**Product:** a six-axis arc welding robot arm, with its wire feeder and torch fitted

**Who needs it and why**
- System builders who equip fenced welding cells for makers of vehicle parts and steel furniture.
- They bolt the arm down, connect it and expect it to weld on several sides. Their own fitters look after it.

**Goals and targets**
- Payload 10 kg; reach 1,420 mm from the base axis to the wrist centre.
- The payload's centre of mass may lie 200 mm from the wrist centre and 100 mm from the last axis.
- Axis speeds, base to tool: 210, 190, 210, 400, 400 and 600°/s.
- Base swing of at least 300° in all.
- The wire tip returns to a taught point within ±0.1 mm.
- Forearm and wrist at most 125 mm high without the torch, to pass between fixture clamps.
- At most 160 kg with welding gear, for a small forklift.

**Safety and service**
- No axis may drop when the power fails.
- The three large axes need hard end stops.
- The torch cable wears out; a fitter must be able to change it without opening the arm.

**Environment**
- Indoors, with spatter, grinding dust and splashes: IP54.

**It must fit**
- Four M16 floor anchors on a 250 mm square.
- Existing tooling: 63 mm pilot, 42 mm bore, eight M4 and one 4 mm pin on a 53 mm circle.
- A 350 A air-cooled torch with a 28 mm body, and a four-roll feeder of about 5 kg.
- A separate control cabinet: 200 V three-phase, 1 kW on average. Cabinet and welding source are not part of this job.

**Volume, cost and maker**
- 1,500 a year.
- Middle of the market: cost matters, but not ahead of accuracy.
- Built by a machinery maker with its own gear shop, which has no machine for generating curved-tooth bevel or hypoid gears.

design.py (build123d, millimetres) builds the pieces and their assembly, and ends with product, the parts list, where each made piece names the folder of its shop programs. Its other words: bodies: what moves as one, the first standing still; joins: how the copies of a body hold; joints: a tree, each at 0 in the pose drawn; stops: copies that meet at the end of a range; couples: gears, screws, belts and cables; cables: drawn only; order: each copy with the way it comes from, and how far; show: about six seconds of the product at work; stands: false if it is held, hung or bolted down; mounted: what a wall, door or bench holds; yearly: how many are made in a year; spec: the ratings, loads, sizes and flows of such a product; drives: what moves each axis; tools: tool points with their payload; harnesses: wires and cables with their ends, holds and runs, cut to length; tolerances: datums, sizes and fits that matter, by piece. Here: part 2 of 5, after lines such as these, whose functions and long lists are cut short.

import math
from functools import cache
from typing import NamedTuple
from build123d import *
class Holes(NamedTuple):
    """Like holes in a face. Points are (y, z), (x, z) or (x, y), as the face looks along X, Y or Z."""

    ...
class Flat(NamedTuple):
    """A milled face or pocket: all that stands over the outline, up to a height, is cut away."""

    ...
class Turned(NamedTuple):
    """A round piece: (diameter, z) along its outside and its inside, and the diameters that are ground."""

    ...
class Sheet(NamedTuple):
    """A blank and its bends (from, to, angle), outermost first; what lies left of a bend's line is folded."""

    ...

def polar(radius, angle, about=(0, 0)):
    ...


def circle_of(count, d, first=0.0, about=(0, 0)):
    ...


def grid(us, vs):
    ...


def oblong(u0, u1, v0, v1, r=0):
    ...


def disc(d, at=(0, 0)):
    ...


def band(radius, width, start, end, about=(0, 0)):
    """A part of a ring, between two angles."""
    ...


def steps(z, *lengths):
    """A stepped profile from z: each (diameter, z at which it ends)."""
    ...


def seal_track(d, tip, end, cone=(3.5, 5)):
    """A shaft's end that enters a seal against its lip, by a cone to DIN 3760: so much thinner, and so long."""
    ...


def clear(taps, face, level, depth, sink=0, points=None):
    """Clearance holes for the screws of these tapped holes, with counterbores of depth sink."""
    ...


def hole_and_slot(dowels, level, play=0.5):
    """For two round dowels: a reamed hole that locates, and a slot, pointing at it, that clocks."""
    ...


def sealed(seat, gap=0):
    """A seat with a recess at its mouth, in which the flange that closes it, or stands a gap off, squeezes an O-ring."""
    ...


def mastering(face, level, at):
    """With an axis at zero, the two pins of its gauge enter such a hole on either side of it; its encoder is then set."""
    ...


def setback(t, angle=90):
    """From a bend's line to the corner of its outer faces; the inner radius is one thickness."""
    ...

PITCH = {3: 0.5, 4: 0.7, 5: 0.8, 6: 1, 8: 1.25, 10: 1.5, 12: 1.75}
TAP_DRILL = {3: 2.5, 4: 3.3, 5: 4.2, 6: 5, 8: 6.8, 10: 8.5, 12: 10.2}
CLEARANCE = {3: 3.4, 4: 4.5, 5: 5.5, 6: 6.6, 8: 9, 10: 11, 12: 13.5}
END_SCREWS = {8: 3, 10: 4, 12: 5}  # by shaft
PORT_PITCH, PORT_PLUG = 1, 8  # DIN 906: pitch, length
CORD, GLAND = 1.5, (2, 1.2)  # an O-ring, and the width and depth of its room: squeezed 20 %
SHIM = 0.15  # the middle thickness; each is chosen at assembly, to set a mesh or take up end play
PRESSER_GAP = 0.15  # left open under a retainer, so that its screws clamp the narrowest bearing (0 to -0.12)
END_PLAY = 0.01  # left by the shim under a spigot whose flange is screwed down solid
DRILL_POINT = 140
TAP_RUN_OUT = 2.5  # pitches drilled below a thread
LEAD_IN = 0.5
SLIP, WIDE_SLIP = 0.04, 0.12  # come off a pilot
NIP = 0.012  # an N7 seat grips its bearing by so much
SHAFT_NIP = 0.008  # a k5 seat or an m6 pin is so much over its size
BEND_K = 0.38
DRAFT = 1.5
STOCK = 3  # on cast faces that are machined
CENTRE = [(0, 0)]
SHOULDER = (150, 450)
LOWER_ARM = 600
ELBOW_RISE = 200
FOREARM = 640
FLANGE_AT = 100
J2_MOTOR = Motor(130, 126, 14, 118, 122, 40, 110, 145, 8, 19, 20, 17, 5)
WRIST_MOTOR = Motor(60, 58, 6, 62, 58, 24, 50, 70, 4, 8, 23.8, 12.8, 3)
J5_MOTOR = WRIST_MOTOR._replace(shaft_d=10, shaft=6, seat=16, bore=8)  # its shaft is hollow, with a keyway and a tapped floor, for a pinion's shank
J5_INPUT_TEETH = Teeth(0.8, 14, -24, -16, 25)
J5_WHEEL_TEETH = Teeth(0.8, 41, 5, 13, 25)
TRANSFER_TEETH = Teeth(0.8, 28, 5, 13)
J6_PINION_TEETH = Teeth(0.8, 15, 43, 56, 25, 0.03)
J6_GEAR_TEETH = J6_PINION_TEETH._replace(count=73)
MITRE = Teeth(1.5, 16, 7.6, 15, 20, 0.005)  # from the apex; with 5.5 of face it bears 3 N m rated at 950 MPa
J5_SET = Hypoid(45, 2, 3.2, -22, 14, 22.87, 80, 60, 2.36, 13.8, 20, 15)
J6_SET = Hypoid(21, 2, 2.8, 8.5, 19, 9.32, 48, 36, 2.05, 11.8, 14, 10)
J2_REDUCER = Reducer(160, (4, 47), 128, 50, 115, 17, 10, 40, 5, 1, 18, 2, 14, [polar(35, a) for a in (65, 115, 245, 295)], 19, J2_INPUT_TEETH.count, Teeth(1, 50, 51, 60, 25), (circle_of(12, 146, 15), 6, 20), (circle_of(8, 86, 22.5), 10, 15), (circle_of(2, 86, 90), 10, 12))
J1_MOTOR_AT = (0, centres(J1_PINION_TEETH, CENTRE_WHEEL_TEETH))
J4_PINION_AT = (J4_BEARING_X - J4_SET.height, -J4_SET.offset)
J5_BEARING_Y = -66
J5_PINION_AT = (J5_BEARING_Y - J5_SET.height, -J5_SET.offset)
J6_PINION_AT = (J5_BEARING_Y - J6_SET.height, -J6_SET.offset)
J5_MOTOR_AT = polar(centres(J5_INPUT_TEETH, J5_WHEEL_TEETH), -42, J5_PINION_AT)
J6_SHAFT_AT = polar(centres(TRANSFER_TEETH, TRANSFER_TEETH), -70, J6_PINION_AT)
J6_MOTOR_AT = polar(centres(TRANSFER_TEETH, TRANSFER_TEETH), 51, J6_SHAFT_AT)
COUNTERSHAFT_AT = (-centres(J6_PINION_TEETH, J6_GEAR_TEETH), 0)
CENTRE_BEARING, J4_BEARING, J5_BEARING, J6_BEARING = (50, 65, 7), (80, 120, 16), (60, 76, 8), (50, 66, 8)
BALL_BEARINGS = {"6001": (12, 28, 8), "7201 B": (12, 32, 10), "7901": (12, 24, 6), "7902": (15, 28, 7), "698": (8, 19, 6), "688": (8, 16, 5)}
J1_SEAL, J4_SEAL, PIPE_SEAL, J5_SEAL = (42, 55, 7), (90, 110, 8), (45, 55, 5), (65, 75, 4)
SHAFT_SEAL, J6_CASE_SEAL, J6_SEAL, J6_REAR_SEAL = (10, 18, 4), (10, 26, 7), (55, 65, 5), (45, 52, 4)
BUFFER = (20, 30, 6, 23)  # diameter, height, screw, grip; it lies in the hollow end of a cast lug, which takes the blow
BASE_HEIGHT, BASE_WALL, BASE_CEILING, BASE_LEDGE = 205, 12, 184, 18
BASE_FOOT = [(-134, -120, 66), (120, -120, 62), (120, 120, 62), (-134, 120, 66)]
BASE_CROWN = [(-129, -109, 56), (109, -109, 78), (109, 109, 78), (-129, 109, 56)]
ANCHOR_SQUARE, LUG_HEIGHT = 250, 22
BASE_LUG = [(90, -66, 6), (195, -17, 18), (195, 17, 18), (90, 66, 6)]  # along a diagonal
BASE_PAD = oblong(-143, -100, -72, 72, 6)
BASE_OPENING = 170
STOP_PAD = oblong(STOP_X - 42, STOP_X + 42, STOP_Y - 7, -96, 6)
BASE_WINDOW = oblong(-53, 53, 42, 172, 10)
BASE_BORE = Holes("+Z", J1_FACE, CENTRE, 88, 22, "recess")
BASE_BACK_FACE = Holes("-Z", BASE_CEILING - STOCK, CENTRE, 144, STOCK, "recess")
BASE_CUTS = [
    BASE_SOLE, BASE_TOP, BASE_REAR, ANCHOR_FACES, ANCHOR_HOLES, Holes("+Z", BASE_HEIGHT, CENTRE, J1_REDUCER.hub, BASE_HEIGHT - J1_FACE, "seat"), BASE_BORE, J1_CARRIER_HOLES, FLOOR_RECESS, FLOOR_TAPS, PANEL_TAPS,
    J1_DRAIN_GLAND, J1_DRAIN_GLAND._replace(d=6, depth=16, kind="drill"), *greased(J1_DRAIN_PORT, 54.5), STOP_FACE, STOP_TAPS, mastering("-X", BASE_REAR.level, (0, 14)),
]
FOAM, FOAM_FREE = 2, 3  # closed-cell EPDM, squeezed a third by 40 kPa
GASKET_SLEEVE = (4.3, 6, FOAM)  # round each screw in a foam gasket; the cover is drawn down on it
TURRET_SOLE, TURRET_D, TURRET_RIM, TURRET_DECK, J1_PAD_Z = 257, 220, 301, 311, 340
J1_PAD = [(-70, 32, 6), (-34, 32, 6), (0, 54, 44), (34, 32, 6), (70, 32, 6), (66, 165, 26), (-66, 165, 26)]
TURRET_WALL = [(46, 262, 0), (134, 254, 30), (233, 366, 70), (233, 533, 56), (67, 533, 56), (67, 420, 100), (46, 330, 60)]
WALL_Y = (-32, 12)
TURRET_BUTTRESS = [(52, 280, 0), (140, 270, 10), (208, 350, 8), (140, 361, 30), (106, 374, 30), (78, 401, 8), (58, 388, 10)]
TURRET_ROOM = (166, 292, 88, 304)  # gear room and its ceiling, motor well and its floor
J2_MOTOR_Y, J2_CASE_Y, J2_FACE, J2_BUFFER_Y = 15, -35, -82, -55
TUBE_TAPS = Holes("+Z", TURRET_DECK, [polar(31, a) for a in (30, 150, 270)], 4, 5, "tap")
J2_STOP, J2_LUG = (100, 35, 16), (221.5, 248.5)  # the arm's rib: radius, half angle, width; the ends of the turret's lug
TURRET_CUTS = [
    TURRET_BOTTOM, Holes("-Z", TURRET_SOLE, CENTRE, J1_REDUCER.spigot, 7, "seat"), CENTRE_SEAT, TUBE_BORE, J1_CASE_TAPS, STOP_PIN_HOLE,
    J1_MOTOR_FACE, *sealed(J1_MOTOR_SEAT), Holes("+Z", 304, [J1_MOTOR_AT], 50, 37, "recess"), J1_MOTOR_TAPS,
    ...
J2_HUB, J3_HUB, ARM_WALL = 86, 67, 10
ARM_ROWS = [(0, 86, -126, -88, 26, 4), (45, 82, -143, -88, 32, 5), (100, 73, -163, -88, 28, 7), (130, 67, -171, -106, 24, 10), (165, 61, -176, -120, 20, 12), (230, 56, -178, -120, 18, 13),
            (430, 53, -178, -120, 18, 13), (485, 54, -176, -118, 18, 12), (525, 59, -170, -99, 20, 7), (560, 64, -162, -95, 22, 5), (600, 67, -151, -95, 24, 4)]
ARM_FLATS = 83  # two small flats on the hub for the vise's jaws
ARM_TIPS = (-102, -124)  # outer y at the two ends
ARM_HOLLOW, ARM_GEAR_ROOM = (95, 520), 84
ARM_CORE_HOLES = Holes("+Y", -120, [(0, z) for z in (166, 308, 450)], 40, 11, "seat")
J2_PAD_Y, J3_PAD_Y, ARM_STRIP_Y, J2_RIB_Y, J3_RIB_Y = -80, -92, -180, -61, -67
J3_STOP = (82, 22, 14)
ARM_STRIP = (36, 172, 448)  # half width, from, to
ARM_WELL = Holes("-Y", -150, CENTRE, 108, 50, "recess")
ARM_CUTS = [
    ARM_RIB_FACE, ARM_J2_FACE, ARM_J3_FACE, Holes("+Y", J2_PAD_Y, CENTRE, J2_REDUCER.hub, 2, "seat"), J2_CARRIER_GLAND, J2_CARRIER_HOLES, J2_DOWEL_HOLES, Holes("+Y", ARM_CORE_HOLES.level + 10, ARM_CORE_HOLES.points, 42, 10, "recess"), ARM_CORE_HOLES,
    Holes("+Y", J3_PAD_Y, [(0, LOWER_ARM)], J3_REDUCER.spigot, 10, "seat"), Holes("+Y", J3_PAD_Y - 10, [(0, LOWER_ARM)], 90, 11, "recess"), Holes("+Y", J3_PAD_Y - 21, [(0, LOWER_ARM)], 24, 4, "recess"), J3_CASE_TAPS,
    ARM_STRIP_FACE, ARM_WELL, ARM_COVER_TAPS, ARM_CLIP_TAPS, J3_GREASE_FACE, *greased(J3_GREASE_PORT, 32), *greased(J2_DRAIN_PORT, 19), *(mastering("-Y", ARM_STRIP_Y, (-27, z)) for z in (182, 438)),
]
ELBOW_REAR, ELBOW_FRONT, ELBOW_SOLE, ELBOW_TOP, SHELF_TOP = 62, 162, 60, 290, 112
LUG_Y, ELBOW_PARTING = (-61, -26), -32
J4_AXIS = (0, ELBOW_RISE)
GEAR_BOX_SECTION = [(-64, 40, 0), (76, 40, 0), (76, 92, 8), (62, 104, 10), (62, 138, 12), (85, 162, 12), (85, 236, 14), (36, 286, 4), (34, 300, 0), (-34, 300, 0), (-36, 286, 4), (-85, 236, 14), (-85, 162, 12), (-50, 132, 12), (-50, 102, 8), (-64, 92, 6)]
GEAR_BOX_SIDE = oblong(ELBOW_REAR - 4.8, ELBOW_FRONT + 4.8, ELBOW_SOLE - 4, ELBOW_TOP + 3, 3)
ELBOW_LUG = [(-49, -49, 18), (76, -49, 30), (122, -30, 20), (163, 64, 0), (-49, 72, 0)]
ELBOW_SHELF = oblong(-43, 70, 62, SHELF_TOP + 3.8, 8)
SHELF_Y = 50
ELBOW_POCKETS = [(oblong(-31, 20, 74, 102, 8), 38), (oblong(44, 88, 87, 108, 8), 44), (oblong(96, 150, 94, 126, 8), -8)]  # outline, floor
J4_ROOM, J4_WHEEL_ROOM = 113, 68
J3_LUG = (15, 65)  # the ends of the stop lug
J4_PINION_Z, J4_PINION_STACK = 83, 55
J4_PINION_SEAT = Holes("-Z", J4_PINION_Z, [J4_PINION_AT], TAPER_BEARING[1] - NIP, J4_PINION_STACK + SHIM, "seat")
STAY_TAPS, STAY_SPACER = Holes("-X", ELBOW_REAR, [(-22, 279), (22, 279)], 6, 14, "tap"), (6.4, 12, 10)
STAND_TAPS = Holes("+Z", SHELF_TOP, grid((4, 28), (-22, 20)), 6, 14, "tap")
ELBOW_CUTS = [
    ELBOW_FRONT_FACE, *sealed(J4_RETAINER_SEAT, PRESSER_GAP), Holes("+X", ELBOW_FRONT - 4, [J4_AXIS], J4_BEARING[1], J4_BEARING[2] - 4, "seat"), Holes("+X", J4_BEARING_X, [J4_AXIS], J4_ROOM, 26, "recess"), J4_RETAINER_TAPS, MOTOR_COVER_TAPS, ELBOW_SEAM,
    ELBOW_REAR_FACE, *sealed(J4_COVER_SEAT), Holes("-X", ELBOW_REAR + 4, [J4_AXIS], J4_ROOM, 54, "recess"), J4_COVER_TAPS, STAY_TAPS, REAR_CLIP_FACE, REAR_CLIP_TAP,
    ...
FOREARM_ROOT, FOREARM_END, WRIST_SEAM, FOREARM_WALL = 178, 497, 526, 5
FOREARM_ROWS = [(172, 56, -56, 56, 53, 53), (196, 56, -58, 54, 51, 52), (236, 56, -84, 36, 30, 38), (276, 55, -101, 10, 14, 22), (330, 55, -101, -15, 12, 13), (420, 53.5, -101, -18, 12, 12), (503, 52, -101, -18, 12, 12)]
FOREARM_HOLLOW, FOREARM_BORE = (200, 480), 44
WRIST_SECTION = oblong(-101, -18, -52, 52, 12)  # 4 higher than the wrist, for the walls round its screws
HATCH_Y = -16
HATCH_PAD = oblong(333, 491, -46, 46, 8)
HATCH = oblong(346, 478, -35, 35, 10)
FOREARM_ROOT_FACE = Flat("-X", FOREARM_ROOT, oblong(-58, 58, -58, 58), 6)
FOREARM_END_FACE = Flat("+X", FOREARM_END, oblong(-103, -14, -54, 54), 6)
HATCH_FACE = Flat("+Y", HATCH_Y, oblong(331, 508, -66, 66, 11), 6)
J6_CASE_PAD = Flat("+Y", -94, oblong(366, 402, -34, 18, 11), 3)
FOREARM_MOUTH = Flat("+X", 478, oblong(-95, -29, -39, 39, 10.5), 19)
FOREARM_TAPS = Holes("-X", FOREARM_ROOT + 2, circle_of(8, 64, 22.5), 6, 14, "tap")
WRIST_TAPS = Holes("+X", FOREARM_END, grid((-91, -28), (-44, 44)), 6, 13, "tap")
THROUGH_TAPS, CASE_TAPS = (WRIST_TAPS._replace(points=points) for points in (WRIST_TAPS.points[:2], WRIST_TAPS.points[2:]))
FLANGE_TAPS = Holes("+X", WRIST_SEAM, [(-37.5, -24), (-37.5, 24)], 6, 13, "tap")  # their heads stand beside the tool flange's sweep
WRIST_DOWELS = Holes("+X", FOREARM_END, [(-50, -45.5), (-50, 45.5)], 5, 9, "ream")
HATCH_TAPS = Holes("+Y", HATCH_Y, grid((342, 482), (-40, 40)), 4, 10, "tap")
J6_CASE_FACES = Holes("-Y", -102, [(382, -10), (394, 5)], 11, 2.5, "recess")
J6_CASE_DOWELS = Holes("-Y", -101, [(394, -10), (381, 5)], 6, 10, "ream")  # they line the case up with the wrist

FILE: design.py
PULL_DOWEL = (16, 4, 6)  # ISO 8735: length, and the thread by which it is drawn from outside, with its depth
FOREARM_CUTS = [
    FOREARM_ROOT_FACE, Holes("-X", FOREARM_ROOT, CENTRE, 80, 2, "seat"), FOREARM_TAPS,
    FOREARM_END_FACE, FOREARM_MOUTH, WRIST_TAPS, WRIST_DOWELS,
    HATCH_FACE, J6_CASE_PAD, HATCH_TAPS, J6_CASE_FACES, Holes("-Y", -99.5, J6_CASE_FACES.points, CLEARANCE[5], 8), J6_CASE_DOWELS, mastering("-Y", -101, (488, 0))._replace(depth=3),
]
HATCH_OUTLINE = oblong(334, 490, -45.5, 45.5, 8)
HATCH_GASKET = Sheet(FOAM_FREE, Plane.XZ.offset(-HATCH_Y - FOAM_FREE), HATCH_OUTLINE, [Holes("-Y", HATCH_Y, HATCH_TAPS.points, GASKET_SLEEVE[1], FOAM_FREE)], windows=[HATCH])
HATCH_COVER = Sheet(3, Plane.XZ.offset(-HATCH_Y - FOAM - 3), HATCH_OUTLINE, clear(HATCH_TAPS, "-Y", HATCH_Y + FOAM, 3))  # the foam's 200 N arch it by 0.1
J4_HUB_CUTS = clear(FOREARM_TAPS, "+Z", 180, 34)
J4_RING_CUTS = clear(FOREARM_TAPS, "+Z", 10, 10)
J4_RING_SHIM = Sheet(SHIM, Plane.XY, disc(94), clear(FOREARM_TAPS, "+Z", SHIM, SHIM), windows=[disc(54.4)])

# The gear case between forearm and wrist, and J6's first stage
GEAR_FLOOR = 508
# The drive shaft's front bearing slides on by hand (h5); the end screw clamps its inner ring between the shaft's shoulder and the gear
SHAFT_BEARING = BALL_BEARINGS["698"]
SHAFT_SHOULDER = GEAR_FLOOR - SHAFT_BEARING[2]
J5_MOTOR_TAPS = Holes("-X", FOREARM_END, circle_of(4, WRIST_MOTOR.circle, 45, J5_MOTOR_AT), 4, 7.2, "tap")
J5_MOTOR_SEAT = Holes("-X", FOREARM_END, [J5_MOTOR_AT], WRIST_MOTOR.pilot, 3.5, "seat")
WRIST_VENT_PORT = Holes("+Z", 52, [(517, -72)], 8, 11, "port")
SHAFT_KEEPER_TAPS = Holes("+X", GEAR_FLOOR, circle_of(2, 25, 150, J6_SHAFT_AT), 3, 6.5, "tap")
WRIST_CASE_CUTS = [
    Flat("+X", GEAR_FLOOR, [(y, z, 7.5) for y, z in ((-98, -24), (-81.5, -45.5), (-66, -45.5), (-48, -20), (-48, 32), (-62, 43.5), (-81.5, 43.5), (-98, 31))], WRIST_SEAM - GEAR_FLOOR),
    Holes("+X", GEAR_FLOOR, [J6_SHAFT_AT], *SHAFT_BEARING[1:], "seat"), Holes("+X", SHAFT_SHOULDER, [J6_SHAFT_AT], 15, 2, "recess"), SHAFT_KEEPER_TAPS,
    *clear(THROUGH_TAPS, "+X", WRIST_SEAM, WRIST_SEAM - FOREARM_END), *clear(CASE_TAPS, "+X", WRIST_SEAM, WRIST_SEAM - FOREARM_END, 10), FLANGE_TAPS, WRIST_DOWELS._replace(level=WRIST_SEAM, depth=WRIST_SEAM - FOREARM_END + 1),
    *sealed(J5_MOTOR_SEAT), Holes("-X", FOREARM_END + 3.5, [J5_MOTOR_AT], 21, 8, "recess"), Holes("-X", FOREARM_END, [J6_SHAFT_AT], 18, 4, "seat"), J5_MOTOR_TAPS, WRIST_VENT_PORT,
]
J6_CASE, J6_CASE_X, J6_CASE_FLOOR = oblong(J6_CASE_PAD.level, -33, -46, 18, 8), (370, 406), 381
J6_MOTOR_TAPS = Holes("-X", J6_CASE_X[0], circle_of(4, WRIST_MOTOR.circle, 45, J6_MOTOR_AT), 4, 7.2, "tap")
J6_MOTOR_SEAT = Holes("-X", J6_CASE_X[0], [J6_MOTOR_AT], WRIST_MOTOR.pilot, 3.5, "seat")
J6_CASE_TAPS = Holes("-Y", J6_CASE_PAD.level, J6_CASE_FACES.points, 5, 8, "tap")
FINGER_TAPS = Holes("+Y", -33, [(378, -15), (378, 1)], 3, 7, "tap")
# The drive shaft goes in with its gear and bearing on, through the bore that its seal then closes
J6_CASE_CUTS = [
    Holes("+X", J6_CASE_X[1], [J6_SHAFT_AT], J6_CASE_SEAL[1], J6_CASE_X[1] - J6_CASE_FLOOR, "seat"), Holes("+X", J6_CASE_FLOOR, [J6_SHAFT_AT], 16, 5, "seat"), Holes("+X", J6_CASE_FLOOR - 5, [J6_SHAFT_AT], 13, 0.6, "recess"),
    *sealed(J6_MOTOR_SEAT), Holes("-X", J6_CASE_X[0] + J6_MOTOR_SEAT.depth, [J6_MOTOR_AT], 26, 24, "recess"), J6_MOTOR_TAPS, J6_CASE_TAPS, *hole_and_slot(J6_CASE_DOWELS, J6_CASE_PAD.level), FINGER_TAPS,
]
DRIVE_SHAFT = Turned(steps(J6_CASE_FLOOR - 5, (8, J6_CASE_FLOOR + 13), (10, SHAFT_SHOULDER), (8, GEAR_FLOOR + 12.8)), (), (8, 10), 0.3)
CABLE_FINGER = Sheet(2, Plane.XZ.offset(31), [(x, z, 2) for x, z in ((348, 8), (372, 8), (372, -21), (404, -21), (404, 10), (372, 18), (348, 18))], clear(FINGER_TAPS, "-Y", -33, 2))

# ---------------------------------------------------------------- wrist, about the J5 axis

WRIST_D, WRIST_REAR, WRIST_FLANGE = 100, WRIST_SEAM - FOREARM, 9
WRIST_Y, WRIST_PARTING = (-93, -59), -70
WRIST_WEB_Y = (-82, -54)
WRIST_RIB = oblong(WRIST_REAR, -28, -35.5, 35.5)
WRIST_BOSS = 25  # round the thrust bearings, on the outer side
WRIST_GUSSET, WRIST_GUSSET_Z = [(WRIST_REAR, -60, 0), (-68, -60, 0), (-68, -55.8, 0), (-101, -45, 6), (WRIST_REAR, -45, 0)], (24, 44)
WRIST_CHANNEL = [(x, side * z, r) for side in (-1, 1) for x, z, r in [(-15, 41, 6), (-36, 41, 4), (-68, 24, 10), (-120, 24, 0)][::side]]  # leaves two ribs
WRIST_REAR_FACE = Flat("-X", WRIST_REAR, oblong(-103, -16, -54, 54), 6)
WRIST_INNER_FACE = Holes("+Y", -53, CENTRE, 104, 6, "recess")
WRIST_OUTER_FACE = Holes("-Y", -102, CENTRE, 102, 9, "recess")
J5_RETAINER_TAPS = Holes("+Y", WRIST_Y[1], circle_of(8, 90, 22.5), 3, 8, "tap")
WRIST_COVER_TAPS = Holes("-Y", WRIST_Y[0], circle_of(6, 92, -6), 3, 7, "tap")
J5_BEARING_SEAT = Holes("+Y", WRIST_Y[1], CENTRE, J5_BEARING[1], J5_BEARING[2] - 1, "seat")
WRIST_COVER_SEAT = Holes("-Y", WRIST_Y[0], CENTRE, 82, 25, "seat")
PINION_PLATE_TAPS = Holes("-X", WRIST_REAR, [(-93.5, 5.3), (-65.5, 38), (-58.5, 24), (-69.5, -14.5)], 4, 8, "tap")
# J5's pinion runs in a needle bearing by its teeth; a back-to-back pair at its tail takes 1.3 kN of rated thrust on C 7.6 kN
J5_PINION_SEATS = [Holes("-X", WRIST_REAR + start, [J5_PINION_AT], *hole) for start, *hole in ((0, 32 - NIP, 20 + SHIM, "seat"), (20 + SHIM, 21 - 3 * NIP, 48 - SHIM, "seat"), (68, 16.5, 19))]
J6_PINION_SEATS = [Holes("-X", WRIST_REAR + start, [J6_PINION_AT], *hole) for start, *hole in ((0, 24 - NIP, 60 + SHIM, "seat"), (60, 19, 1, "recess"), (61, 13, 24))]
WRIST_GREASE_WAY = Holes("-X", WRIST_REAR, [(-80, -27.5)], 9, 84)  # on to the gear case and its vent
WRIST_BOLT_X, WRIST_BOSS_X = WRIST_REAR + WRIST_FLANGE, WRIST_REAR + WRIST_BOSS
WRIST_CUTS = [
    Flat("+Y", -44, oblong(WRIST_BOLT_X, WRIST_BOLT_X + 14, -60, 60, 5.5), 27), *(Flat("-Y", WRIST_WEB_Y[0] - 1, oblong(WRIST_BOSS_X, WRIST_BOSS_X + 12, *z, 3.3), 19) for z in ((-60, -35.5), (35.5, 60))),
    WRIST_INNER_FACE, *sealed(J5_BEARING_SEAT, PRESSER_GAP), Holes("+Y", J5_BEARING_Y, CENTRE, 71, 3, "recess"), J5_RETAINER_TAPS,
    WRIST_OUTER_FACE, WRIST_COVER_SEAT, WRIST_COVER_TAPS, mastering("-Y", WRIST_SECTION[0][0], (-70, 8)),
    WRIST_REAR_FACE, *J5_PINION_SEATS, *J6_PINION_SEATS, WRIST_GREASE_WAY,
    *clear(THROUGH_TAPS, "-X", WRIST_REAR, WRIST_BOSS + 2), *clear(FLANGE_TAPS, "-X", WRIST_REAR, WRIST_FLANGE + 2), WRIST_DOWELS._replace(face="-X", level=WRIST_REAR), PINION_PLATE_TAPS,
]

J5_RETAINER = Turned(steps(WRIST_Y[1] + PRESSER_GAP, (WRIST_D, -52)), steps(WRIST_Y[1] + PRESSER_GAP, (76, -58), (71, -56), (J5_SEAL[1], -52)))
J5_RETAINER_CUTS = clear(J5_RETAINER_TAPS, "+Z", -52, 7, 3.2)
WRIST_COVER = Turned([*steps(91.6, (82 - SLIP, -WRIST_Y[0]), (WRIST_D, 96.5)), (82, 101)])
WRIST_GREASE_PORT = Holes("+Z", 101, [(22, 0)], 8, 12, "port")
# The cover carries its O-ring round its spigot, because J6's pinion passes close under the housing's face
WRIST_COVER_GLAND = Holes("-Z", -WRIST_Y[0], CENTRE, WRIST_COVER_SEAT.d - SLIP + 2 * GLAND[0], GLAND[1], "groove")
WRIST_COVER_CUTS = [*clear(WRIST_COVER_TAPS, "+Z", 101, 8, 4.5), WRIST_GREASE_PORT, WRIST_COVER_GLAND]

YOKE_Y, YOKE_RING, YOKE_REAR = (-51.5, -18.5), (32, 58), -47
YOKE_CHEEK = [(-50, -22, 20), (-22, -50, 20), (50, -50, 0), (50, 50, 0), (-22, 50, 20), (-50, 22, 20)]
YOKE_SECTION = [(YOKE_Y[0] - STOCK, -50.2, 0), (47, -47.6, 46), (47, 47.6, 46), (YOKE_Y[0] - STOCK, 50.2, 0)]
YOKE_WAIST = (87, 19)  # the ring between its screw bosses: diameter, half width
YOKE_GUSSET, YOKE_GUSSET_Z = [(-26, -30, 0), (40, -30, 0), (40, 6, 0), (22, 6, 6), (10, -12, 12), (-26, -21.5, 0)], (25, 40)
YOKE_PAD, YOKE_PAD_Y = oblong(12, 40, 36, 46, 2), -13  # beside each rib
RIB_BLEND, ROOT_BLEND = 3, 2
# J5's ring gear is screwed down solid on the yoke's hub, as J4's is on its own; a shim, chosen for 0.01 of nip, closes the stack behind the bearing's inner ring
J5_SLEEVE_Y = J5_BEARING_Y + J5_BEARING[2] + SHIM
J5_SEAL_SLEEVE = Turned(steps(J5_SLEEVE_Y, (J5_SEAL[0], YOKE_Y[0])), steps(J5_SLEEVE_Y, (59.94, YOKE_Y[0])), (J5_SEAL[0], 59.94), 0.3)
J5_RING_TAPS = Holes("-Y", J5_BEARING_Y, circle_of(8, 46, 22.5), 4, 10.5, "tap")
J6_HOUSING_TAPS = Holes("+X", YOKE_RING[1], [polar(37.5, a) for a in range(-125, 126, 50)], 4, 11, "tap")
# J6's housing is shifted on its loose pilot until the spur pair has 0.035 of play at its tightest; housing and yoke are then reamed together and dowelled
J6_MESH_SHIFT, J6_DOWELS = 0.1, Holes("+X", YOKE_RING[1], grid((-33,), (-33, 33)), 4, 7)
# The countershaft goes in from behind: a needle bearing by its pinion, a ball bearing under a cap at its tail
COUNTERSHAFT_SEATS = [Holes("-X", start, [COUNTERSHAFT_AT], d, end - start, kind) for start, end, d, kind in ((YOKE_REAR, SHIM - 16, 28, "seat"), (SHIM - 16, 16.5, 26, "recess"), (16.5, 35, 21 - 3 * NIP, "seat"))]
COUNTERSHAFT_CAP_TAPS = Holes("-X", YOKE_REAR, circle_of(2, 36, 90, COUNTERSHAFT_AT), 4, 9.5, "tap")
# Grease goes in at the mitres, along a drilling to the spur pair, and out beyond the gear
YOKE_PORTS = Holes("-Z", -47.5, [(6, -28), (50, -6)], 8, 11, "port")
YOKE_GREASE_WAYS = [
    Holes("-Z", -50.5, YOKE_PORTS.points, 12, 3, "recess"), YOKE_PORTS, Holes("+X", YOKE_RING[1] - 2, [(-26.3, 15)], 6, 51.5),
    *(Holes("-Z", YOKE_PORTS.level, [at], 7, reach) for at, reach in zip(YOKE_PORTS.points, (63, 19))),
]
YOKE_CUTS = [
    Flat("-Y", J5_BEARING_Y, oblong(-38, 38, -38, 38), STOCK + 1), Holes("-Y", J5_BEARING_Y, CENTRE, 28, COUNTERSHAFT_AT[0] - MITRE.end - J5_BEARING_Y, "seat"), Holes("-Y", COUNTERSHAFT_AT[0] - MITRE.end, CENTRE, 26, 10, "recess"), J5_RING_TAPS,
    Flat("+X", YOKE_RING[1], oblong(-56, 50, -52, 52), 6), Holes("+X", YOKE_RING[1], CENTRE, 67, 2, "seat"), Holes("+X", 56, CENTRE, 65, 13.5, "recess"), Holes("+X", 42.5, CENTRE, J6_REAR_SEAL[1], 4.5, "seat"),
    Holes("+X", 38, CENTRE, 46, 1, "recess"), Holes("+X", 37, CENTRE, 40, 8, "recess"), Holes("+X", YOKE_RING[1], [COUNTERSHAFT_AT], 14.5, 24), J6_HOUSING_TAPS,
    *(Flat("+X", YOKE_RING[1] - 6, oblong(-66, 24, *z, 7.5), 12) for z in ((-66, -48), (48, 66))),
    Flat("-X", YOKE_REAR, oblong(-56, -16, -30, 30), STOCK), *COUNTERSHAFT_SEATS, COUNTERSHAFT_CAP_TAPS, *YOKE_GREASE_WAYS, mastering("-Y", YOKE_Y[0], (50, 30)),
]
COUNTERSHAFT_CAP = Turned(steps(YOKE_REAR - 4, (44, YOKE_REAR - PRESSER_GAP), (28 - SLIP, -44), (25.6, -42), (28 - SLIP, -24)))
COUNTERSHAFT_CAP_EARS = oblong(-15, 15, -24, 24, 2)
COUNTERSHAFT_CAP_CUTS = [Holes("+Z", -24, CENTRE, 22, 6, "recess"), *clear(COUNTERSHAFT_CAP_TAPS, "-Z", YOKE_REAR - 4, 4, points=circle_of(2, 36, 90))]
# The housing holds J6's bearing without play, and the seal ring clamps it there
J6_BEARING_X, J6_EAR_X, J6_SEAM, J6_CORD = 72, 63, 78.5, 1
J6_HOUSING = Turned(
    steps(56.6, (67 - 2 * J6_MESH_SHIFT, YOKE_RING[1]), (110, J6_EAR_X), (85, J6_SEAM - PRESSER_GAP)),
    steps(56.6, (61, J6_BEARING_X), (J6_BEARING[1] - NIP, J6_SEAM - 0.8 * J6_CORD), (J6_BEARING[1] + 2.8 * J6_CORD, J6_SEAM - PRESSER_GAP)), edge=0.3,
)
J6_HOUSING_EAR = [(-51, -22, 4), (-30, -43, 12), (43, -43, 43), (43, 43, 43), (-30, 43, 12), (-51, 22, 4)]
J6_HOUSING_CUTS = clear(J6_HOUSING_TAPS, "-Z", YOKE_RING[1], J6_SEAM - YOKE_RING[1])
J6_EAR_DOWELS = J6_DOWELS._replace(face="+Z", level=J6_EAR_X)
J6_SEAL_RING = Turned(steps(J6_SEAM, (85, 88)), steps(J6_SEAM, (J6_BEARING[1], J6_BEARING_X + J6_BEARING[2]), (61, 83), (65, 88)), edge=0.3)
J6_SEAL_RING_CUTS = [*clear(J6_HOUSING_TAPS, "+Z", 88, 88 - J6_SEAM, 4.5), mastering("+Z", 88, (-37.5, 0))]
FLANGE_THREAD = (48, 1, 63, 69.5)  # diameter, pitch, from, to; its ring nut clamps the bearing's inner ring
TOOL_FLANGE = Turned(
    seal_track(J6_REAR_SEAL[0], 37.5, J6_GEAR_TEETH.start, (2.8, 2.5)) + steps(J6_GEAR_TEETH.start, (46.06, FLANGE_THREAD[2]), (FLANGE_THREAD[0], FLANGE_THREAD[3]), (46.6, J6_BEARING_X + PRESSER_GAP), (50, 80), (55, 89), (67, 92), (63, FLANGE_AT)),
    steps(37.5, (40, 90), (42, FLANGE_AT)), (42, 45, 46.06, 50, 55), 0.3,
)
FLANGE_NUT = Turned(steps(64, (60, 71), (56.5, J6_BEARING_X)), steps(64, (FLANGE_THREAD[0], J6_BEARING_X)), edge=0.3)
FLANGE_NUT_CUTS = [Holes("-Z", 64, circle_of(4, 54), 3, 3.5)]  # for a pin spanner
TOOL_TAPS = Holes("+Z", FLANGE_AT, circle_of(8, 53, 22.5), 4, 7, "tap")
TOOL_DOWEL = Holes("+Z", FLANGE_AT, [(26.5, 0)], 4, 6, "ream")

# The wrist's gearing
J5_RING = Turned(steps(END_PLAY - 1.8, (28 - SLIP, 0), (65, 2.5), (J5_SET.ring_d, J5_SET.top)), steps(END_PLAY - 1.8, (24, 6), (J5_SET.ring_bore, J5_SET.top)), (28 - SLIP,), 0.3)
J5_RING_CUTS = clear(J5_RING_TAPS, "+Z", 6, 6, 3)
J5_RING_SHIM = Sheet(SHIM, Plane.XY, disc(65), clear(J5_RING_TAPS, "+Z", SHIM, SHIM), windows=[disc(29)])
J6_RING = Turned(steps(-1.8, (18.6, -0.5), (22, 7.5), (J6_SET.ring_d, J6_SET.top)), steps(-1.8, (12, 11.2), (J6_SET.ring_bore, J6_SET.top)), (12,), 0.3)
J5_PINION = Turned(steps(0, (J5_SET.pinion_d, J5_SET.thread), (9.5, 21)) + steps(24, (15, 39), (17, 74), (12, 94), (10, 106.8)), (), (15, 12, 10), 0.3)
J6_PINION = Turned(steps(0, (J6_SET.pinion_d, J6_SET.thread), (8, 17), (11.8, 39), (12 + SHAFT_NIP, 46), (15, 94), (12 + SHAFT_NIP, 100), (8, 112.8)), (), (12 + SHAFT_NIP, 8), 0.3)
J5_SHANK = (J5_MOTOR.bore - 0.01, J5_MOTOR.seat - J5_MOTOR.shaft)  # it slides into the motor's shaft with a key, and a screw through it draws it to the floor
J5_INPUT_GEAR = Turned(steps(J5_INPUT_TEETH.start, (J5_INPUT_TEETH.tip, J5_INPUT_TEETH.end), (9, -J5_MOTOR.shaft - 1), J5_SHANK), steps(J5_INPUT_TEETH.start, (CLEARANCE[J5_MOTOR.end_screw], J5_SHANK[1])), J5_SHANK[:1], 0.3)
J5_WHEEL = Turned(steps(0, (18, 5), (J5_WHEEL_TEETH.tip, 13)), steps(0, (10, 13)), (10,), 0.3)
TRANSFER_GEAR = Turned(steps(0, (13.4, 5), (TRANSFER_TEETH.tip, 13)), steps(0, (8, 13)), (8,), 0.3)
PINION_PLATE = Sheet(
    4, Plane.YZ.offset(WRIST_REAR - 4),
    [(y, z, 7) for y, z in ((-97.5, -20), (-88, -25), (-64, -20.5), (-53, 15), (-53, 30), (-62.5, 43), (-81, 43), (-97.5, 30))],
    [*clear(PINION_PLATE_TAPS, "+X", WRIST_REAR, 4), Holes("+X", WRIST_REAR, [J5_MOTOR_AT], 7.5, 4)], windows=[disc(27, J5_PINION_AT), disc(20, J6_PINION_AT)],
)
MITRE_BLANK = [(17.5, MITRE.start), (25.1, 10.9), (25.1, 11.4), (19, 14.5), (19, MITRE.end)]
CROSS_SHAFT = Turned(MITRE_BLANK + steps(MITRE.end, (15, 29), (12.01, 41.8)), (), (15, 12.01), 0.3)  # tight in its ring gear, so that the key has no play
COUNTERSHAFT = Turned(steps(-23.8, (12, -16), (14.6, -13.5), (10, MITRE.start)) + MITRE_BLANK + steps(MITRE.end, (15, 34.8), (9.8, J6_PINION_TEETH.start), (J6_PINION_TEETH.tip, J6_PINION_TEETH.end)), (), (12, 15), 0.3)
COUNTERSHAFT_TAP = Holes("-Z", COUNTERSHAFT.outside[0][1], CENTRE, END_SCREWS[12], 8, "tap")
J6_GEAR = Turned(steps(J6_GEAR_TEETH.start, (J6_GEAR_TEETH.tip, J6_GEAR_TEETH.end), (54, FLANGE_THREAD[2])), steps(J6_GEAR_TEETH.start, (46, FLANGE_THREAD[2])), (46,), 0.3)

# ---------------------------------------------------------------- welding gear

FEEDER_Y, FEEDER_FOOT = (-10, 80), 258
FEEDER_SIDE = [(-208, 270, 8), (10, 270, 8), (46, 288, 8), (48, 378, 8), (-172, 376, 10), (-204, 354, 10)]
FEEDER_SKIRT = [(-207, 240, 8), (-42, 234, 14), (-12, 282, 0), (-207, 282, 0)]
FEEDER_WIRE = (25, 324)  # the wire's line: y, z
FEEDER_GAS, FEEDER_STUD = (45, 288), (24, 324)  # for the cell's gas hose (y, z) and welding lead (x, z)
FEEDER_TAPS = Holes("-Z", FEEDER_FOOT, grid((-26, 16), (-1, 30)) + grid((-120,), (-1, 52)), 6, 11, "tap")
STAND_T, STAND_TOP, STAND_REAR = 4, 255, -38
STAND_FOLDS = (SHELF_TOP + setback(STAND_T), STAND_TOP - setback(STAND_T), STAND_REAR + setback(STAND_T))
TRAY_POST, TRAY_POST_SCREW = 20, Holes("-Y", SHELF_Y, [(-20, 230)], 5, 0)  # a post ties the tray's skirt to the stand
FEEDER_STAND = Sheet(  # a slot in its rear flange passes J4's riser, and two holes a driver to the riser's screws
    STAND_T, Plane.XZ.offset(-SHELF_Y),
    [(-6, 36, 4), (37, 36, 4), (37, 124, 2), (51, 124, 3), (51, 312, 4), (-37, 312, 4), (-37, 262, 2), (-26, 258, 2), (-26, 238, 2), (-136, 238, 4), (-136, 223, 4), (-58, 223, 23), (-58, 177, 23), (-136, 177, 4), (-136, 150, 4), (-6, 150, 6)],
    [
        *clear(STAND_TAPS, "-Z", SHELF_TOP, STAND_T), *clear(FEEDER_TAPS, "+Z", STAND_TOP, STAND_T, points=FEEDER_TAPS.points[:4]), *clear(TRAY_POST_SCREW, "+Y", SHELF_Y, STAND_T),
        Holes("+Z", STAND_TOP, [(4, 20), (28, 20)], 9, STAND_T), Holes("-X", STAND_REAR, [(y, ELBOW_RISE + z) for z, y in TUBE_TAPS.points[:2]], 7, STAND_T),
    ],
    [((40, STAND_FOLDS[0]), (-10, STAND_FOLDS[0]), 90), ((-40, STAND_FOLDS[1]), (55, STAND_FOLDS[1]), 90), ((STAND_FOLDS[2], 148), (STAND_FOLDS[2], 240), 90)],
)
TRAY_Y = SHELF_Y + TRAY_POST + 3

TRAY_FOLDS = (ELBOW_REAR - STAY_SPACER[2] - setback(3), TRAY_Y - setback(3))
FEEDER_TRAY = Sheet(
    3, Plane.XY.offset(STAND_TOP),
    [(-172, -12, 4), (18, -12, 6), (32, -32, 6), (79, -32, 4), (79, 32, 4), (42, 32, 2), (42, 40, 2), (51, 40, 3), (51, 140, 6), (-36, 150, 10), (-112, 134, 4), (-128, 148, 5), (-146, 142, 5), (-150, 120, 6), (-172, 106, 6)],
    [*clear(FEEDER_TAPS, "-Z", STAND_TOP, 3), *clear(STAY_TAPS, "+X", ELBOW_REAR - STAY_SPACER[2], 3), *clear(TRAY_POST_SCREW, "+Y", TRAY_Y, 3)],
    [((TRAY_FOLDS[0], 36), (TRAY_FOLDS[0], -36), 90), ((-172, TRAY_FOLDS[1]), (51, TRAY_FOLDS[1]), -90)],
)
GUN_PLUG = [(0, -20), (22, -20), (22, 0), (36, 0), (34, 60), (26, 105), (34, 112), (34, 140), (24, 148), (19, 205), (0, 205)]

TORCH_OFFSET, TORCH_D, TORCH_BEND = 162, 28, 38
TORCH_BOOT = (23, 10)  # the rubber sleeve on the hose: diameter, and where it begins
TORCH_BODY = [(0, 80), (24, 80), (TORCH_D, 90), (TORCH_D, 226), (22, 232), (14, 232), (14, 215), (0, 215)]
NECK_D, NECK_STRAIGHT, NECK_RADIUS, NECK_END = 14, 233, 60, 12
TORCH_ADAPTER = Turned(steps(FLANGE_AT - 3, (42 - SLIP, FLANGE_AT), (63, 112)))
BRACKET_TAPS = Holes("+Z", 112, grid((-11, 11), (-11, 11)), 6, 17, "tap")
BRACKET_DOWELS = Holes("+Z", 112, circle_of(2, 38), 5, 8, "ream")
TORCH_ADAPTER_CUTS = [*clear(TOOL_TAPS, "+Z", 112, 12, 5.5), TOOL_DOWEL._replace(level=112, depth=13), BRACKET_TAPS, BRACKET_DOWELS]
CLAMP_X, CLAMP_HALF, CLAMP_GAP = (160, 200), 25, 1
TORCH_BRACKET = [(112, -24, 3), (130, -24, 3), (130, 46, 20), (200, 142, 6), (200, TORCH_OFFSET - CLAMP_GAP / 2, 0), (160, TORCH_OFFSET - CLAMP_GAP / 2, 0), (160, 144, 8), (142, 144, 6), (120, 116, 8), (126, 72, 30), (112, 40, 4)]
CLAMP_TAPS = Holes("+Z", TORCH_OFFSET - CLAMP_GAP / 2, grid((169, 191), (-19.5, 19.5)), 5, 12, "tap")
CLAMP_BORE = Holes("+X", CLAMP_X[1], [(0, TORCH_OFFSET)], TORCH_D, 44, "recess")
TORCH_DOWEL = Holes("+Z", TORCH_OFFSET - TORCH_D / 2 + 1, [(sum(CLAMP_X) / 2, 0)], 5, 9, "ream")  # it sets the torch's roll and reach
TORCH_BRACKET_CUTS = [CLAMP_BORE, *clear(BRACKET_TAPS, "+X", 130, 18, 6.5), BRACKET_DOWELS._replace(face="+X", level=130, depth=19), CLAMP_TAPS, TORCH_DOWEL]
CLAMP_CAP = [(-CLAMP_HALF, TORCH_OFFSET + CLAMP_GAP / 2, 0), (CLAMP_HALF, TORCH_OFFSET + CLAMP_GAP / 2, 0), (CLAMP_HALF, 183, 1), (-CLAMP_HALF, 183, 1)]
CLAMP_CAP_CUTS = [CLAMP_BORE._replace(depth=41), *clear(CLAMP_TAPS, "+Z", 183, 21)]
TIP_REACH = 121  # from the neck's end to the wire's
GUN_PLUG_X, FEEDER_KNOBS = 54, (32, -116)
FEEDER_LOUVRES, FEEDER_DOOR_SCREWS = [oblong(50, 72, z, z + 3, 1.5) for z in (298, 305, 312)], [(-194, 254), (-194, 346), (30, 296), (30, 364)]
ROLL_SHAFTS = Holes("+Y", FEEDER_WIRE[0] - 6, grid((-54, -10), (FEEDER_WIRE[1] - 15.1, FEEDER_WIRE[1] + 15.1)), 10, 10, "recess")
FEED_MOTOR_PILOT = ROLL_SHAFTS._replace(points=[(-32, 283)], d=14)

# ---------------------------------------------------------------- plugs

PLUGS = {"large": (30, 32, 20, 32), "medium": (22, 22, 14, 24), "encoder": (18, 16, 10, 18), "small": (12, 9, 6.5, 11)}  # diameter, height, outlet's diameter and reach
PLUG_DEPTH = 3
END_THREAD = 12  # in a motor's shaft

# ---------------------------------------------------------------- modelling aids

WAYS = {"+X": (1, 0, 0), "-X": (-1, 0, 0), "+Y": (0, 1, 0), "-Y": (0, -1, 0), "+Z": (0, 0, 1), "-Z": (0, 0, -1)}
UP = (Align.CENTER, Align.CENTER, Align.MIN)
SLOPE = math.tan(math.radians(DRAFT))


def across(axis, level):
    """The sketch plane square to an axis."""
    return {"X": Plane.YZ.offset(level), "Y": Plane.XZ.offset(-level), "Z": Plane.XY.offset(level)}[axis[-1]]


def spot(face, level, point=(0, 0), toward=None):
    """A place on a face, its z pointing out of it."""
    toward = toward or ("+Y" if face[1] == "X" else "+X")
    return Plane(across(face, level).from_local_coords(tuple(point)), x_dir=WAYS[toward], z_dir=WAYS[face]).location


def rounded_corners(outline):
    """Each corner (u, v, radius) as the start, middle and end of its arc."""
    for k, (u, v, *radius) in enumerate(outline):
        here, r = Vector(u, v), radius[0] if radius else 0
        a, b = ((Vector(*other[:2]) - here).normalized() for other in (outline[k - 1], outline[(k + 1) % len(outline)]))
        half = math.radians(a.get_angle(b)) / 2
        yield (here + a * (r / math.tan(half)), here + (a + b).normalized() * (r / math.sin(half) - r), here + b * (r / math.tan(half))) if r else (here,)


def profile(outline, plane=Plane.XY):
    """The face inside a polygon with rounded corners."""
    corners, edges = list(rounded_corners(outline)), []
    for corner, following in zip(corners, corners[1:] + corners[:1]):
        if len(corner) == 3:
            edges.append(Edge.make_three_point_arc(*corner))
        if (following[0] - corner[-1]).length > 1e-6:
            edges.append(Edge.make_line(corner[-1], following[0]))
    return plane * Face(Wire(edges))


def inset(outline, by):
    """An anticlockwise outline, moved inward."""
    moved = []
    for k, (u, v, r) in enumerate(outline):
        here = Vector(u, v)
        a, b = (here - Vector(*outline[k - 1][:2])).normalized(), (Vector(*outline[(k + 1) % len(outline)][:2]) - here).normalized()
        point = here + Vector(-a.Y - b.Y, a.X + b.X) * (by / (1 + a.dot(b)))
        moved.append((point.X, point.Y, max(r - math.copysign(1, a.cross(b).Z) * by, 0)))
    return moved


def prism(outline, axis, start, end, taper=0, mode=Mode.ADD):
    """Extrudes an outline along an axis; with a taper it narrows toward its end."""
    way = Vector(WAYS["+" + axis]) * math.copysign(1, end - start)
    face = profile(outline, across(axis, start))
    return extrude(face if face.normal_at().dot(way) > 0 else -face, abs(end - start), taper=taper, mode=mode)


def drafted(outline, axis, start, parting, end, mode=Mode.ADD):
    """A prism with draft to both sides of a parting."""
    with BuildPart(mode=Mode.PRIVATE) as both:
        prism(outline, axis, parting, start, DRAFT)
        prism(outline, axis, parting, end, DRAFT)
    add(both.part, mode=mode)


def spin(section, mode=Mode.ADD):
    """Revolves (diameter, z) points about z."""
    return revolve(profile([(d / 2, z) for d, z in section], Plane.XZ), Axis.Z, mode=mode)


def thread_of(holes):
    """Pitch and tap drill."""
    return (PORT_PITCH, holes.d - PORT_PITCH) if holes.kind == "port" else (PITCH[holes.d], TAP_DRILL[holes.d])


def ream_drill(d):
    return d - (0.2 if d < 13 else 0.25)


def hole_section(holes):
    """(diameter, z) round one hole, below its face."""
    d, depth = holes.d, holes.depth
    point = math.tan(math.radians(90 - DRILL_POINT / 2)) / 2
    if holes.kind == "groove":
        return [(d - 2 * GLAND[0], 0), (d, 0), (d, -depth), (d - 2 * GLAND[0], -depth)]
    if holes.kind in ("tap", "port"):
        pitch, core = thread_of(holes)
        floor = depth + TAP_RUN_OUT * pitch
        return [(0, 0), (d, 0), (d, -depth), (core, -depth), (core, -floor), (0, -floor - core * point)]
    if holes.kind == "ream":
        core = ream_drill(d)
        return [(0, 0), (d, 0), (d, -depth), (core, -depth), (core, -depth - 1), (0, -depth - 1 - core * point)]
    if holes.kind == "seat":
        return [(0, 0), (d + 2 * LEAD_IN, 0), (d, -LEAD_IN), (d, -depth), (0, -depth)]
    return [(0, 0), (d, 0), (d, -depth), (0, -depth - d * point * (holes.kind == "drill"))]


def machine(cuts):
    """Cuts flats and holes out of the piece that is being built."""
    for cut in cuts:
        if isinstance(cut, Flat):
            prism(cut.outline, cut.face[1], cut.level, cut.level + cut.height * int(cut.face[0] + "1"), mode=Mode.SUBTRACT)
        else:
            hole = spin(hole_section(cut), Mode.PRIVATE)
            add([spot(cut.face, cut.level, point) * hole for point in cut.points], mode=Mode.SUBTRACT)


def turned_section(piece):
    """(diameter, z) round a turned piece, up its outside and down its inside, with square edges chamfered."""
    ends = [(0, piece.outside[0][1]), (0, piece.outside[-1][1])]
    ring = [Vector(d / 2, z) for d, z in [*piece.outside, *(piece.inside or ends)[::-1]]]
    section = []
    for k, here in enumerate(ring):
        a, b = here - ring[k - 1], ring[(k + 1) % len(ring)] - here
        if here.X > 0 and a.cross(b).Z > 0 and abs(a.dot(b)) < 1e-6 and min(a.length, b.length) > 2.2 * piece.edge > 0:
            section += [here - a.normalized() * piece.edge, here + b.normalized() * piece.edge]
        else:
            section.append(here)
    return [(round(2 * p.X, 4), round(p.Y, 4)) for p in section]


def smooth(rows, count):
    """Rows at even steps on curves through the given ones, which never overshoot them."""
    spans = [math.hypot(b[0] - a[0], b[1] - a[1]) for a, b in zip(rows, rows[1:])]
    rates = [[(v - u) / h for u, v in zip(a, b)] for a, b, h in zip(rows, rows[1:], spans)]
    slopes = [rates[0], *([2 * p * q / (p + q) if p * q > 0 else 0 for p, q in zip(a, b)] for a, b in zip(rates, rates[1:])), rates[-1]]
    out = []
    for i in range(count):
        s, k = i * sum(spans) / (count - 1), 0
        while k < len(spans) - 1 and s > spans[k]:
            s, k = s - spans[k], k + 1
        t, h = s / spans[k], spans[k]
        out.append([(1 + 2 * t) * (1 - t) ** 2 * a + t * (1 - t) ** 2 * h * p + t * t * (3 - 2 * t) * b + t * t * (t - 1) * h * q for a, b, p, q in zip(rows[k], rows[k + 1], slopes[k], slopes[k + 1])])
    return out


def limb(rows, axis, wall=0, mode=Mode.ADD):
    """Lofts a link through its rows. Its two broad sides are crowned, which is their draft."""
    sections = []
    for k, (at, half, outer, inner, r_outer, r_inner) in enumerate(rows):
        before, after = rows[max(k - 1, 0)], rows[min(k + 1, len(rows) - 1)]
        walls = [wall and wall * math.hypot(1, (after[i] - before[i]) / (after[0] - before[0])) for i in (1, 2, 3)]
        half, outer, inner = half - walls[0], outer + walls[1], inner - walls[2]
        r_outer, r_inner, lean = max(r_outer - wall, 3), max(r_inner - wall, 3), half * SLOPE
        points = [(0, outer, 0), (half, outer + lean, r_outer), (half, inner - lean, r_inner), (0, inner, 0), (-half, inner - lean, r_inner), (-half, outer + lean, r_outer)]
        sections.append(profile(points if axis == "Z" else [(y, w, r) for w, y, r in points], across(axis, at)))
    return loft(sections, mode=mode)


def bend_frames(sheet, bend):
    """Where a bend's zone begins (x toward the flange, y along the line), its width, its axis, and the flange's move."""
    (u0, v0), (u1, v1), angle = bend
    t, along = sheet.thickness, Vector(u1 - u0, v1 - v0).normalized()
    left, zone = Vector(-along.Y, along.X), math.radians(abs(angle)) * t * (1 + BEND_K)
    frame = Plane(Vector(u0 + u1, v0 + v1) / 2 - left * (zone / 2), x_dir=left, z_dir=(0, 0, 1)).location
    pivot = frame * Pos(0, 0, 2 * t if angle > 0 else -t)
    return frame, zone, Axis(pivot.position, along * math.copysign(1, angle)), pivot * Rot(0, -angle, 0) * Pos(-zone, 0, 0) * pivot.inverse()


def sheet_metal(sheet):
    """A blank, folded along its bends and pierced."""
    t, reach = sheet.thickness, 400
    with BuildPart() as blank:
        prism(sheet.outline, "Z", 0, t)
        for window in sheet.windows:
            prism(window, "Z", 0, t, mode=Mode.SUBTRACT)
        for bend in sheet.bends:
            frame, zone, axis, move = bend_frames(sheet, bend)
            length = math.dist(*bend[:2])
            beyond = Solid.make_box(reach, length, reach, Plane((0, -length / 2, -reach / 2)))
            flange = blank.part & (frame * Pos(zone, 0, 0) * beyond)
            strip = ((frame.inverse() * blank.part) & Solid.make_box(zone, length, t, Plane((0, -length / 2, 0)))).bounding_box()
            add(frame * beyond, mode=Mode.SUBTRACT)
            revolve(frame * profile(oblong(strip.min.Y, strip.max.Y, 0, t), Plane.YZ), axis, abs(bend[2]))
            add(move * flange)
    with BuildPart() as piece:
        add(sheet.plane.location * blank.part)
        machine([holes._replace(kind="recess") for holes in sheet.holes])
    return piece.part


# ---------------------------------------------------------------- castings: outer body with stock, cored room, machined piece


@cache
def base_body():
    with BuildPart() as body:
        loft([profile(BASE_FOOT, across("Z", -STOCK)), profile(BASE_CROWN, across("Z", BASE_HEIGHT + STOCK))])
        fillet(body.edges().group_by(Axis.Z)[-1], 8)
        for pad in (BASE_PAD, STOP_PAD):
            prism(pad, "Z", -STOCK, BASE_HEIGHT - 9, DRAFT)
        with BuildPart(mode=Mode.PRIVATE) as lug:
            prism(BASE_LUG, "Z", -STOCK, LUG_HEIGHT, 2 * DRAFT)
            fillet(lug.edges().group_by(Axis.Z)[-1], 4)
        with PolarLocations(0, 4, 45):
            add(lug.part)
    return body.part


@cache
def base_room():
    with BuildPart() as room:
        loft([profile(inset(BASE_FOOT, BASE_WALL + 1), across("Z", BASE_LEDGE)), profile(inset(BASE_CROWN, BASE_WALL - 1), across("Z", BASE_CEILING - STOCK))])
        fillet(room.edges().group_by(Axis.Z)[-1] + room.edges().group_by(Axis.Z)[0], 6)
        prism(disc(BASE_OPENING), "Z", -STOCK, BASE_LEDGE + 1)
        prism(disc(BASE_BORE.d - 2 * STOCK), "Z", BASE_CEILING - 10, BASE_HEIGHT + STOCK)
        prism(BASE_WINDOW, "X", -145, -100)
    return room.part


def make_base():
    with BuildPart() as base:
        add(base_body())
        add(base_room(), mode=Mode.SUBTRACT)
        machine([*BASE_CUTS, BASE_BACK_FACE])
    return base.part


def stop_lug(rib, ends, level, about=(0, 0)):
    """It stands in the way of a rib on the arm, and backs a buffer at each end."""
    radius, _, width = rib
    top = band(radius, width, *ends, about)
    loft([profile(inset(top, -1), across("Y", level)), profile(top, across("Y", level - BUFFER[1]))])


@cache
def turret_body():
    low = TURRET_SOLE - 6
    with BuildPart() as body:
        revolve(profile([(0, low), (TURRET_D / 2, low), (TURRET_D / 2, TURRET_RIM, 8), (0, TURRET_DECK + STOCK + 4)], Plane.XZ), Axis.Z)
        prism(J1_PAD, "Z", low, J1_PAD_Z + 7)
        prism([(128, low), (170, low), (170, 282)], "X", -80, 80, mode=Mode.SUBTRACT)
        drafted(oblong(-150, 150, low, J1_PAD_Z + 6), "Y", -170, 0, 170, Mode.INTERSECT)
        with BuildPart() as wall:
            drafted(TURRET_WALL, "Y", WALL_Y[0], 0, WALL_Y[1])
            fillet(wall.edges().group_by(Axis.Y)[0] + wall.edges().group_by(Axis.Y)[-1], 3)
        with BuildPart() as buttress:
            prism(TURRET_BUTTRESS, "Y", 0, J2_BUFFER_Y - STOCK, DRAFT)
            fillet(buttress.edges().group_by(Axis.Y)[0], 3)
        stop_lug(J2_STOP, J2_LUG, J2_BUFFER_Y, SHOULDER)
        prism(disc(J2_REDUCER.d + 2, SHOULDER), "Y", 0, J2_CASE_Y - STOCK, DRAFT)
        prism(inset(oblong(*(c + s * J2_MOTOR.square / 2 for c in SHOULDER for s in (-1, 1)), 18), -2), "Y", 0, J2_MOTOR_Y + STOCK, DRAFT)
        for end in (J2_CASE_Y - STOCK, J2_MOTOR_Y + STOCK):
            prism(disc(J2_MOTOR.pilot - 10, SHOULDER), "Y", 0, end, -2 * DRAFT, Mode.SUBTRACT)
    return body.part


@cache
def turret_room():
    gear_d, ceiling, well_d, floor = TURRET_ROOM
    with BuildPart() as room:
        prism(disc(gear_d), "Z", TURRET_SOLE - 8, ceiling)
        fillet(room.edges().group_by(Axis.Z)[-1], 3)
        with BuildPart() as well:
            prism(disc(well_d, J1_MOTOR_AT), "Z", floor, J1_PAD_Z + 8)
            fillet(well.edges().group_by(Axis.Z)[0], 6)
    return room.part


def make_turret():
    with BuildPart() as turret:
        add(turret_body())
        add(turret_room(), mode=Mode.SUBTRACT)
        machine(TURRET_CUTS)
    return turret.part


def arm_rows():
    """The arm's rows, closed at each end by its round hub."""
    ends = []
    for (z, hub, outer, inner, r_outer, r_inner), tip, way in zip((ARM_ROWS[0], ARM_ROWS[-1]), ARM_TIPS, (-1, 1)):
        turns = [polar(1, a) for a in (20, 40, 60, 80)]
        ends.append([(z + way * hub * s, hub * c, outer + (tip - outer) * s, inner, r_outer + (7 - r_outer) * s, r_inner) for c, s in turns][::way])
    return smooth(ends[0] + ARM_ROWS + ends[1], 44)


@cache
def arm_body():
    with BuildPart() as body:
        limb(arm_rows(), "Z")
        drafted(oblong(-220, -40, 1.4 - J2_HUB, LOWER_ARM + J3_HUB - 1.1), "X", -ARM_FLATS, 0, ARM_FLATS, Mode.INTERSECT)
        for z, d, level, (radius, half, width), rib_level, way in ((0, 132, J2_PAD_Y, J2_STOP, J2_RIB_Y + STOCK, 90), (LOWER_ARM, 126, J3_PAD_Y, J3_STOP, J3_RIB_Y, -90)):
            with BuildPart():
                prism(disc(d, (0, z)), "Y", level - 14, level + STOCK)
                drafted(oblong(-200, level + STOCK, z - 150, z + 150), "X", -100, 0, 100, Mode.INTERSECT)
            with BuildPart():  # the stop rib: its back follows the hub, and it narrows to each end for draft
                ends = [polar(radius + s * width / 2, way + a, (0, z)) for a, s in ((half, 1), (half, -1), (-half, -1), (-half, 1))]
                inner, outer = ends[1][1] - math.copysign(2, way), polar(radius + width / 2 + 8, way, (0, z))[1]
                prism([(*ends[0], 2), (*ends[1], 2), (0, inner, 0), (*ends[2], 2), (*ends[3], 2), (0, outer, radius * 0.6)], "Y", -125, rib_level)
                drafted(oblong(-200, rib_level, z - 150, z + 150), "X", -100, 0, 100, Mode.INTERSECT)
        half, start, end = ARM_STRIP
        drafted(oblong(ARM_STRIP_Y - STOCK, -170, start, end, 3), "X", -half, 0, half)
    return body.part


@cache
def arm_room():
    with BuildPart() as room:
        limb([row for row in arm_rows() if ARM_HOLLOW[0] - 15 < row[0] < ARM_HOLLOW[1] + 15], "Z", ARM_WALL)
        for point in ARM_CORE_HOLES.points:
            prism(disc(ARM_CORE_HOLES.d + 4 * STOCK, point), "Y", ARM_CORE_HOLES.level - ARM_CORE_HOLES.depth - STOCK, -100, mode=Mode.SUBTRACT)  # the plug's shoulder
            prism(disc(ARM_CORE_HOLES.d - 2 * STOCK, point), "Y", -140, -100)
        prism(disc(ARM_WELL.d - 2 * STOCK), "Y", -160, ARM_WELL.level + ARM_WELL.depth - STOCK)
        prism(disc(ARM_GEAR_ROOM, (0, LOWER_ARM)), "Y", J3_PAD_Y - 16, J3_PAD_Y + 5)
    return room.part


def make_lower_arm():
    with BuildPart() as arm:
        add(arm_body())
        add(arm_room(), mode=Mode.SUBTRACT)
        machine(ARM_CUTS)
    return arm.part


@cache
def elbow_body():
    outer, inner = LUG_Y[0] - STOCK, LUG_Y[1] + STOCK
    with BuildPart() as body:
        prism(GEAR_BOX_SECTION, "X", ELBOW_REAR - 10, ELBOW_FRONT + 10)
        drafted(GEAR_BOX_SIDE, "Y", -90, ELBOW_PARTING, 90, Mode.INTERSECT)
        drafted(ELBOW_LUG, "Y", outer, ELBOW_PARTING, inner)
        stop_lug(J3_STOP, J3_LUG, LUG_Y[0])
        with BuildPart() as shelf:
            drafted(ELBOW_SHELF, "Y", outer, ELBOW_PARTING, SHELF_Y)
            fillet(shelf.edges().group_by(Axis.Y)[-1], 4)
    return body.part


@cache
def elbow_room():
    with BuildPart() as room:
        prism(disc(J4_ROOM - 2 * STOCK, J4_AXIS), "X", ELBOW_REAR - 6, ELBOW_FRONT + 6)
        for d, top in ((J4_WHEEL_ROOM, J4_PINION_Z), (J4_PINION_SEAT.d, J4_PINION_Z + J4_PINION_SEAT.depth)):
            prism(disc(d - 2 * STOCK, J4_PINION_AT), "Z", ELBOW_SOLE - 6, top - STOCK)
        for outline, floor in ELBOW_POCKETS:
            with BuildPart() as pocket:
                prism(outline, "Y", LUG_Y[0] - STOCK - 1, floor)
                fillet(pocket.edges().group_by(Axis.Y)[-1], 5)
    return room.part


def make_elbow_housing():
    with BuildPart() as housing:
        add(elbow_body())
        add(elbow_room(), mode=Mode.SUBTRACT)
        machine(ELBOW_CUTS)
    return housing.part


@cache
def forearm_body():
    with BuildPart() as body:
        limb(smooth(FOREARM_ROWS, 24), "X")
        with BuildPart():
            prism(HATCH_PAD, "Y", -30, HATCH_Y + STOCK)
            drafted(oblong(HATCH_PAD[0][0], HATCH_PAD[1][0], -40, HATCH_Y + STOCK), "Z", -60, 0, 60, Mode.INTERSECT)
        drafted(oblong(FOREARM_ROOT - 4, FOREARM_END + 4, -120, 80), "Z", -60, 0, 60, Mode.INTERSECT)
    return body.part


@cache
def forearm_room():
    start, end = FOREARM_HOLLOW
    with BuildPart() as room:
        limb([(x, half, outer, inner - 2, *radii) for x, half, outer, inner, *radii in smooth(FOREARM_ROWS, 24)], "X", FOREARM_WALL)
        prism(oblong(-120, 80, -60, 60), "X", start, end, mode=Mode.INTERSECT)
        prism(inset(J6_CASE_PAD.outline, 3), "Y", -100, J6_CASE_PAD.level + 2, mode=Mode.SUBTRACT)
        prism(disc(FOREARM_BORE), "X", FOREARM_ROOT - 6, start + 1)
        prism(HATCH, "Y", -40, HATCH_Y + 5)
    return room.part


def make_forearm():
    with BuildPart() as forearm:
        add(forearm_body())
        add(forearm_room(), mode=Mode.SUBTRACT)
        machine(FOREARM_CUTS)
    return forearm.part


def edges_at(builder, y):
    """The edges that lie level at this y."""
    return [edge for edge in builder.edges() if all(abs((edge @ t).Y - y) < 1e-4 for t in (0, 0.5, 1))]
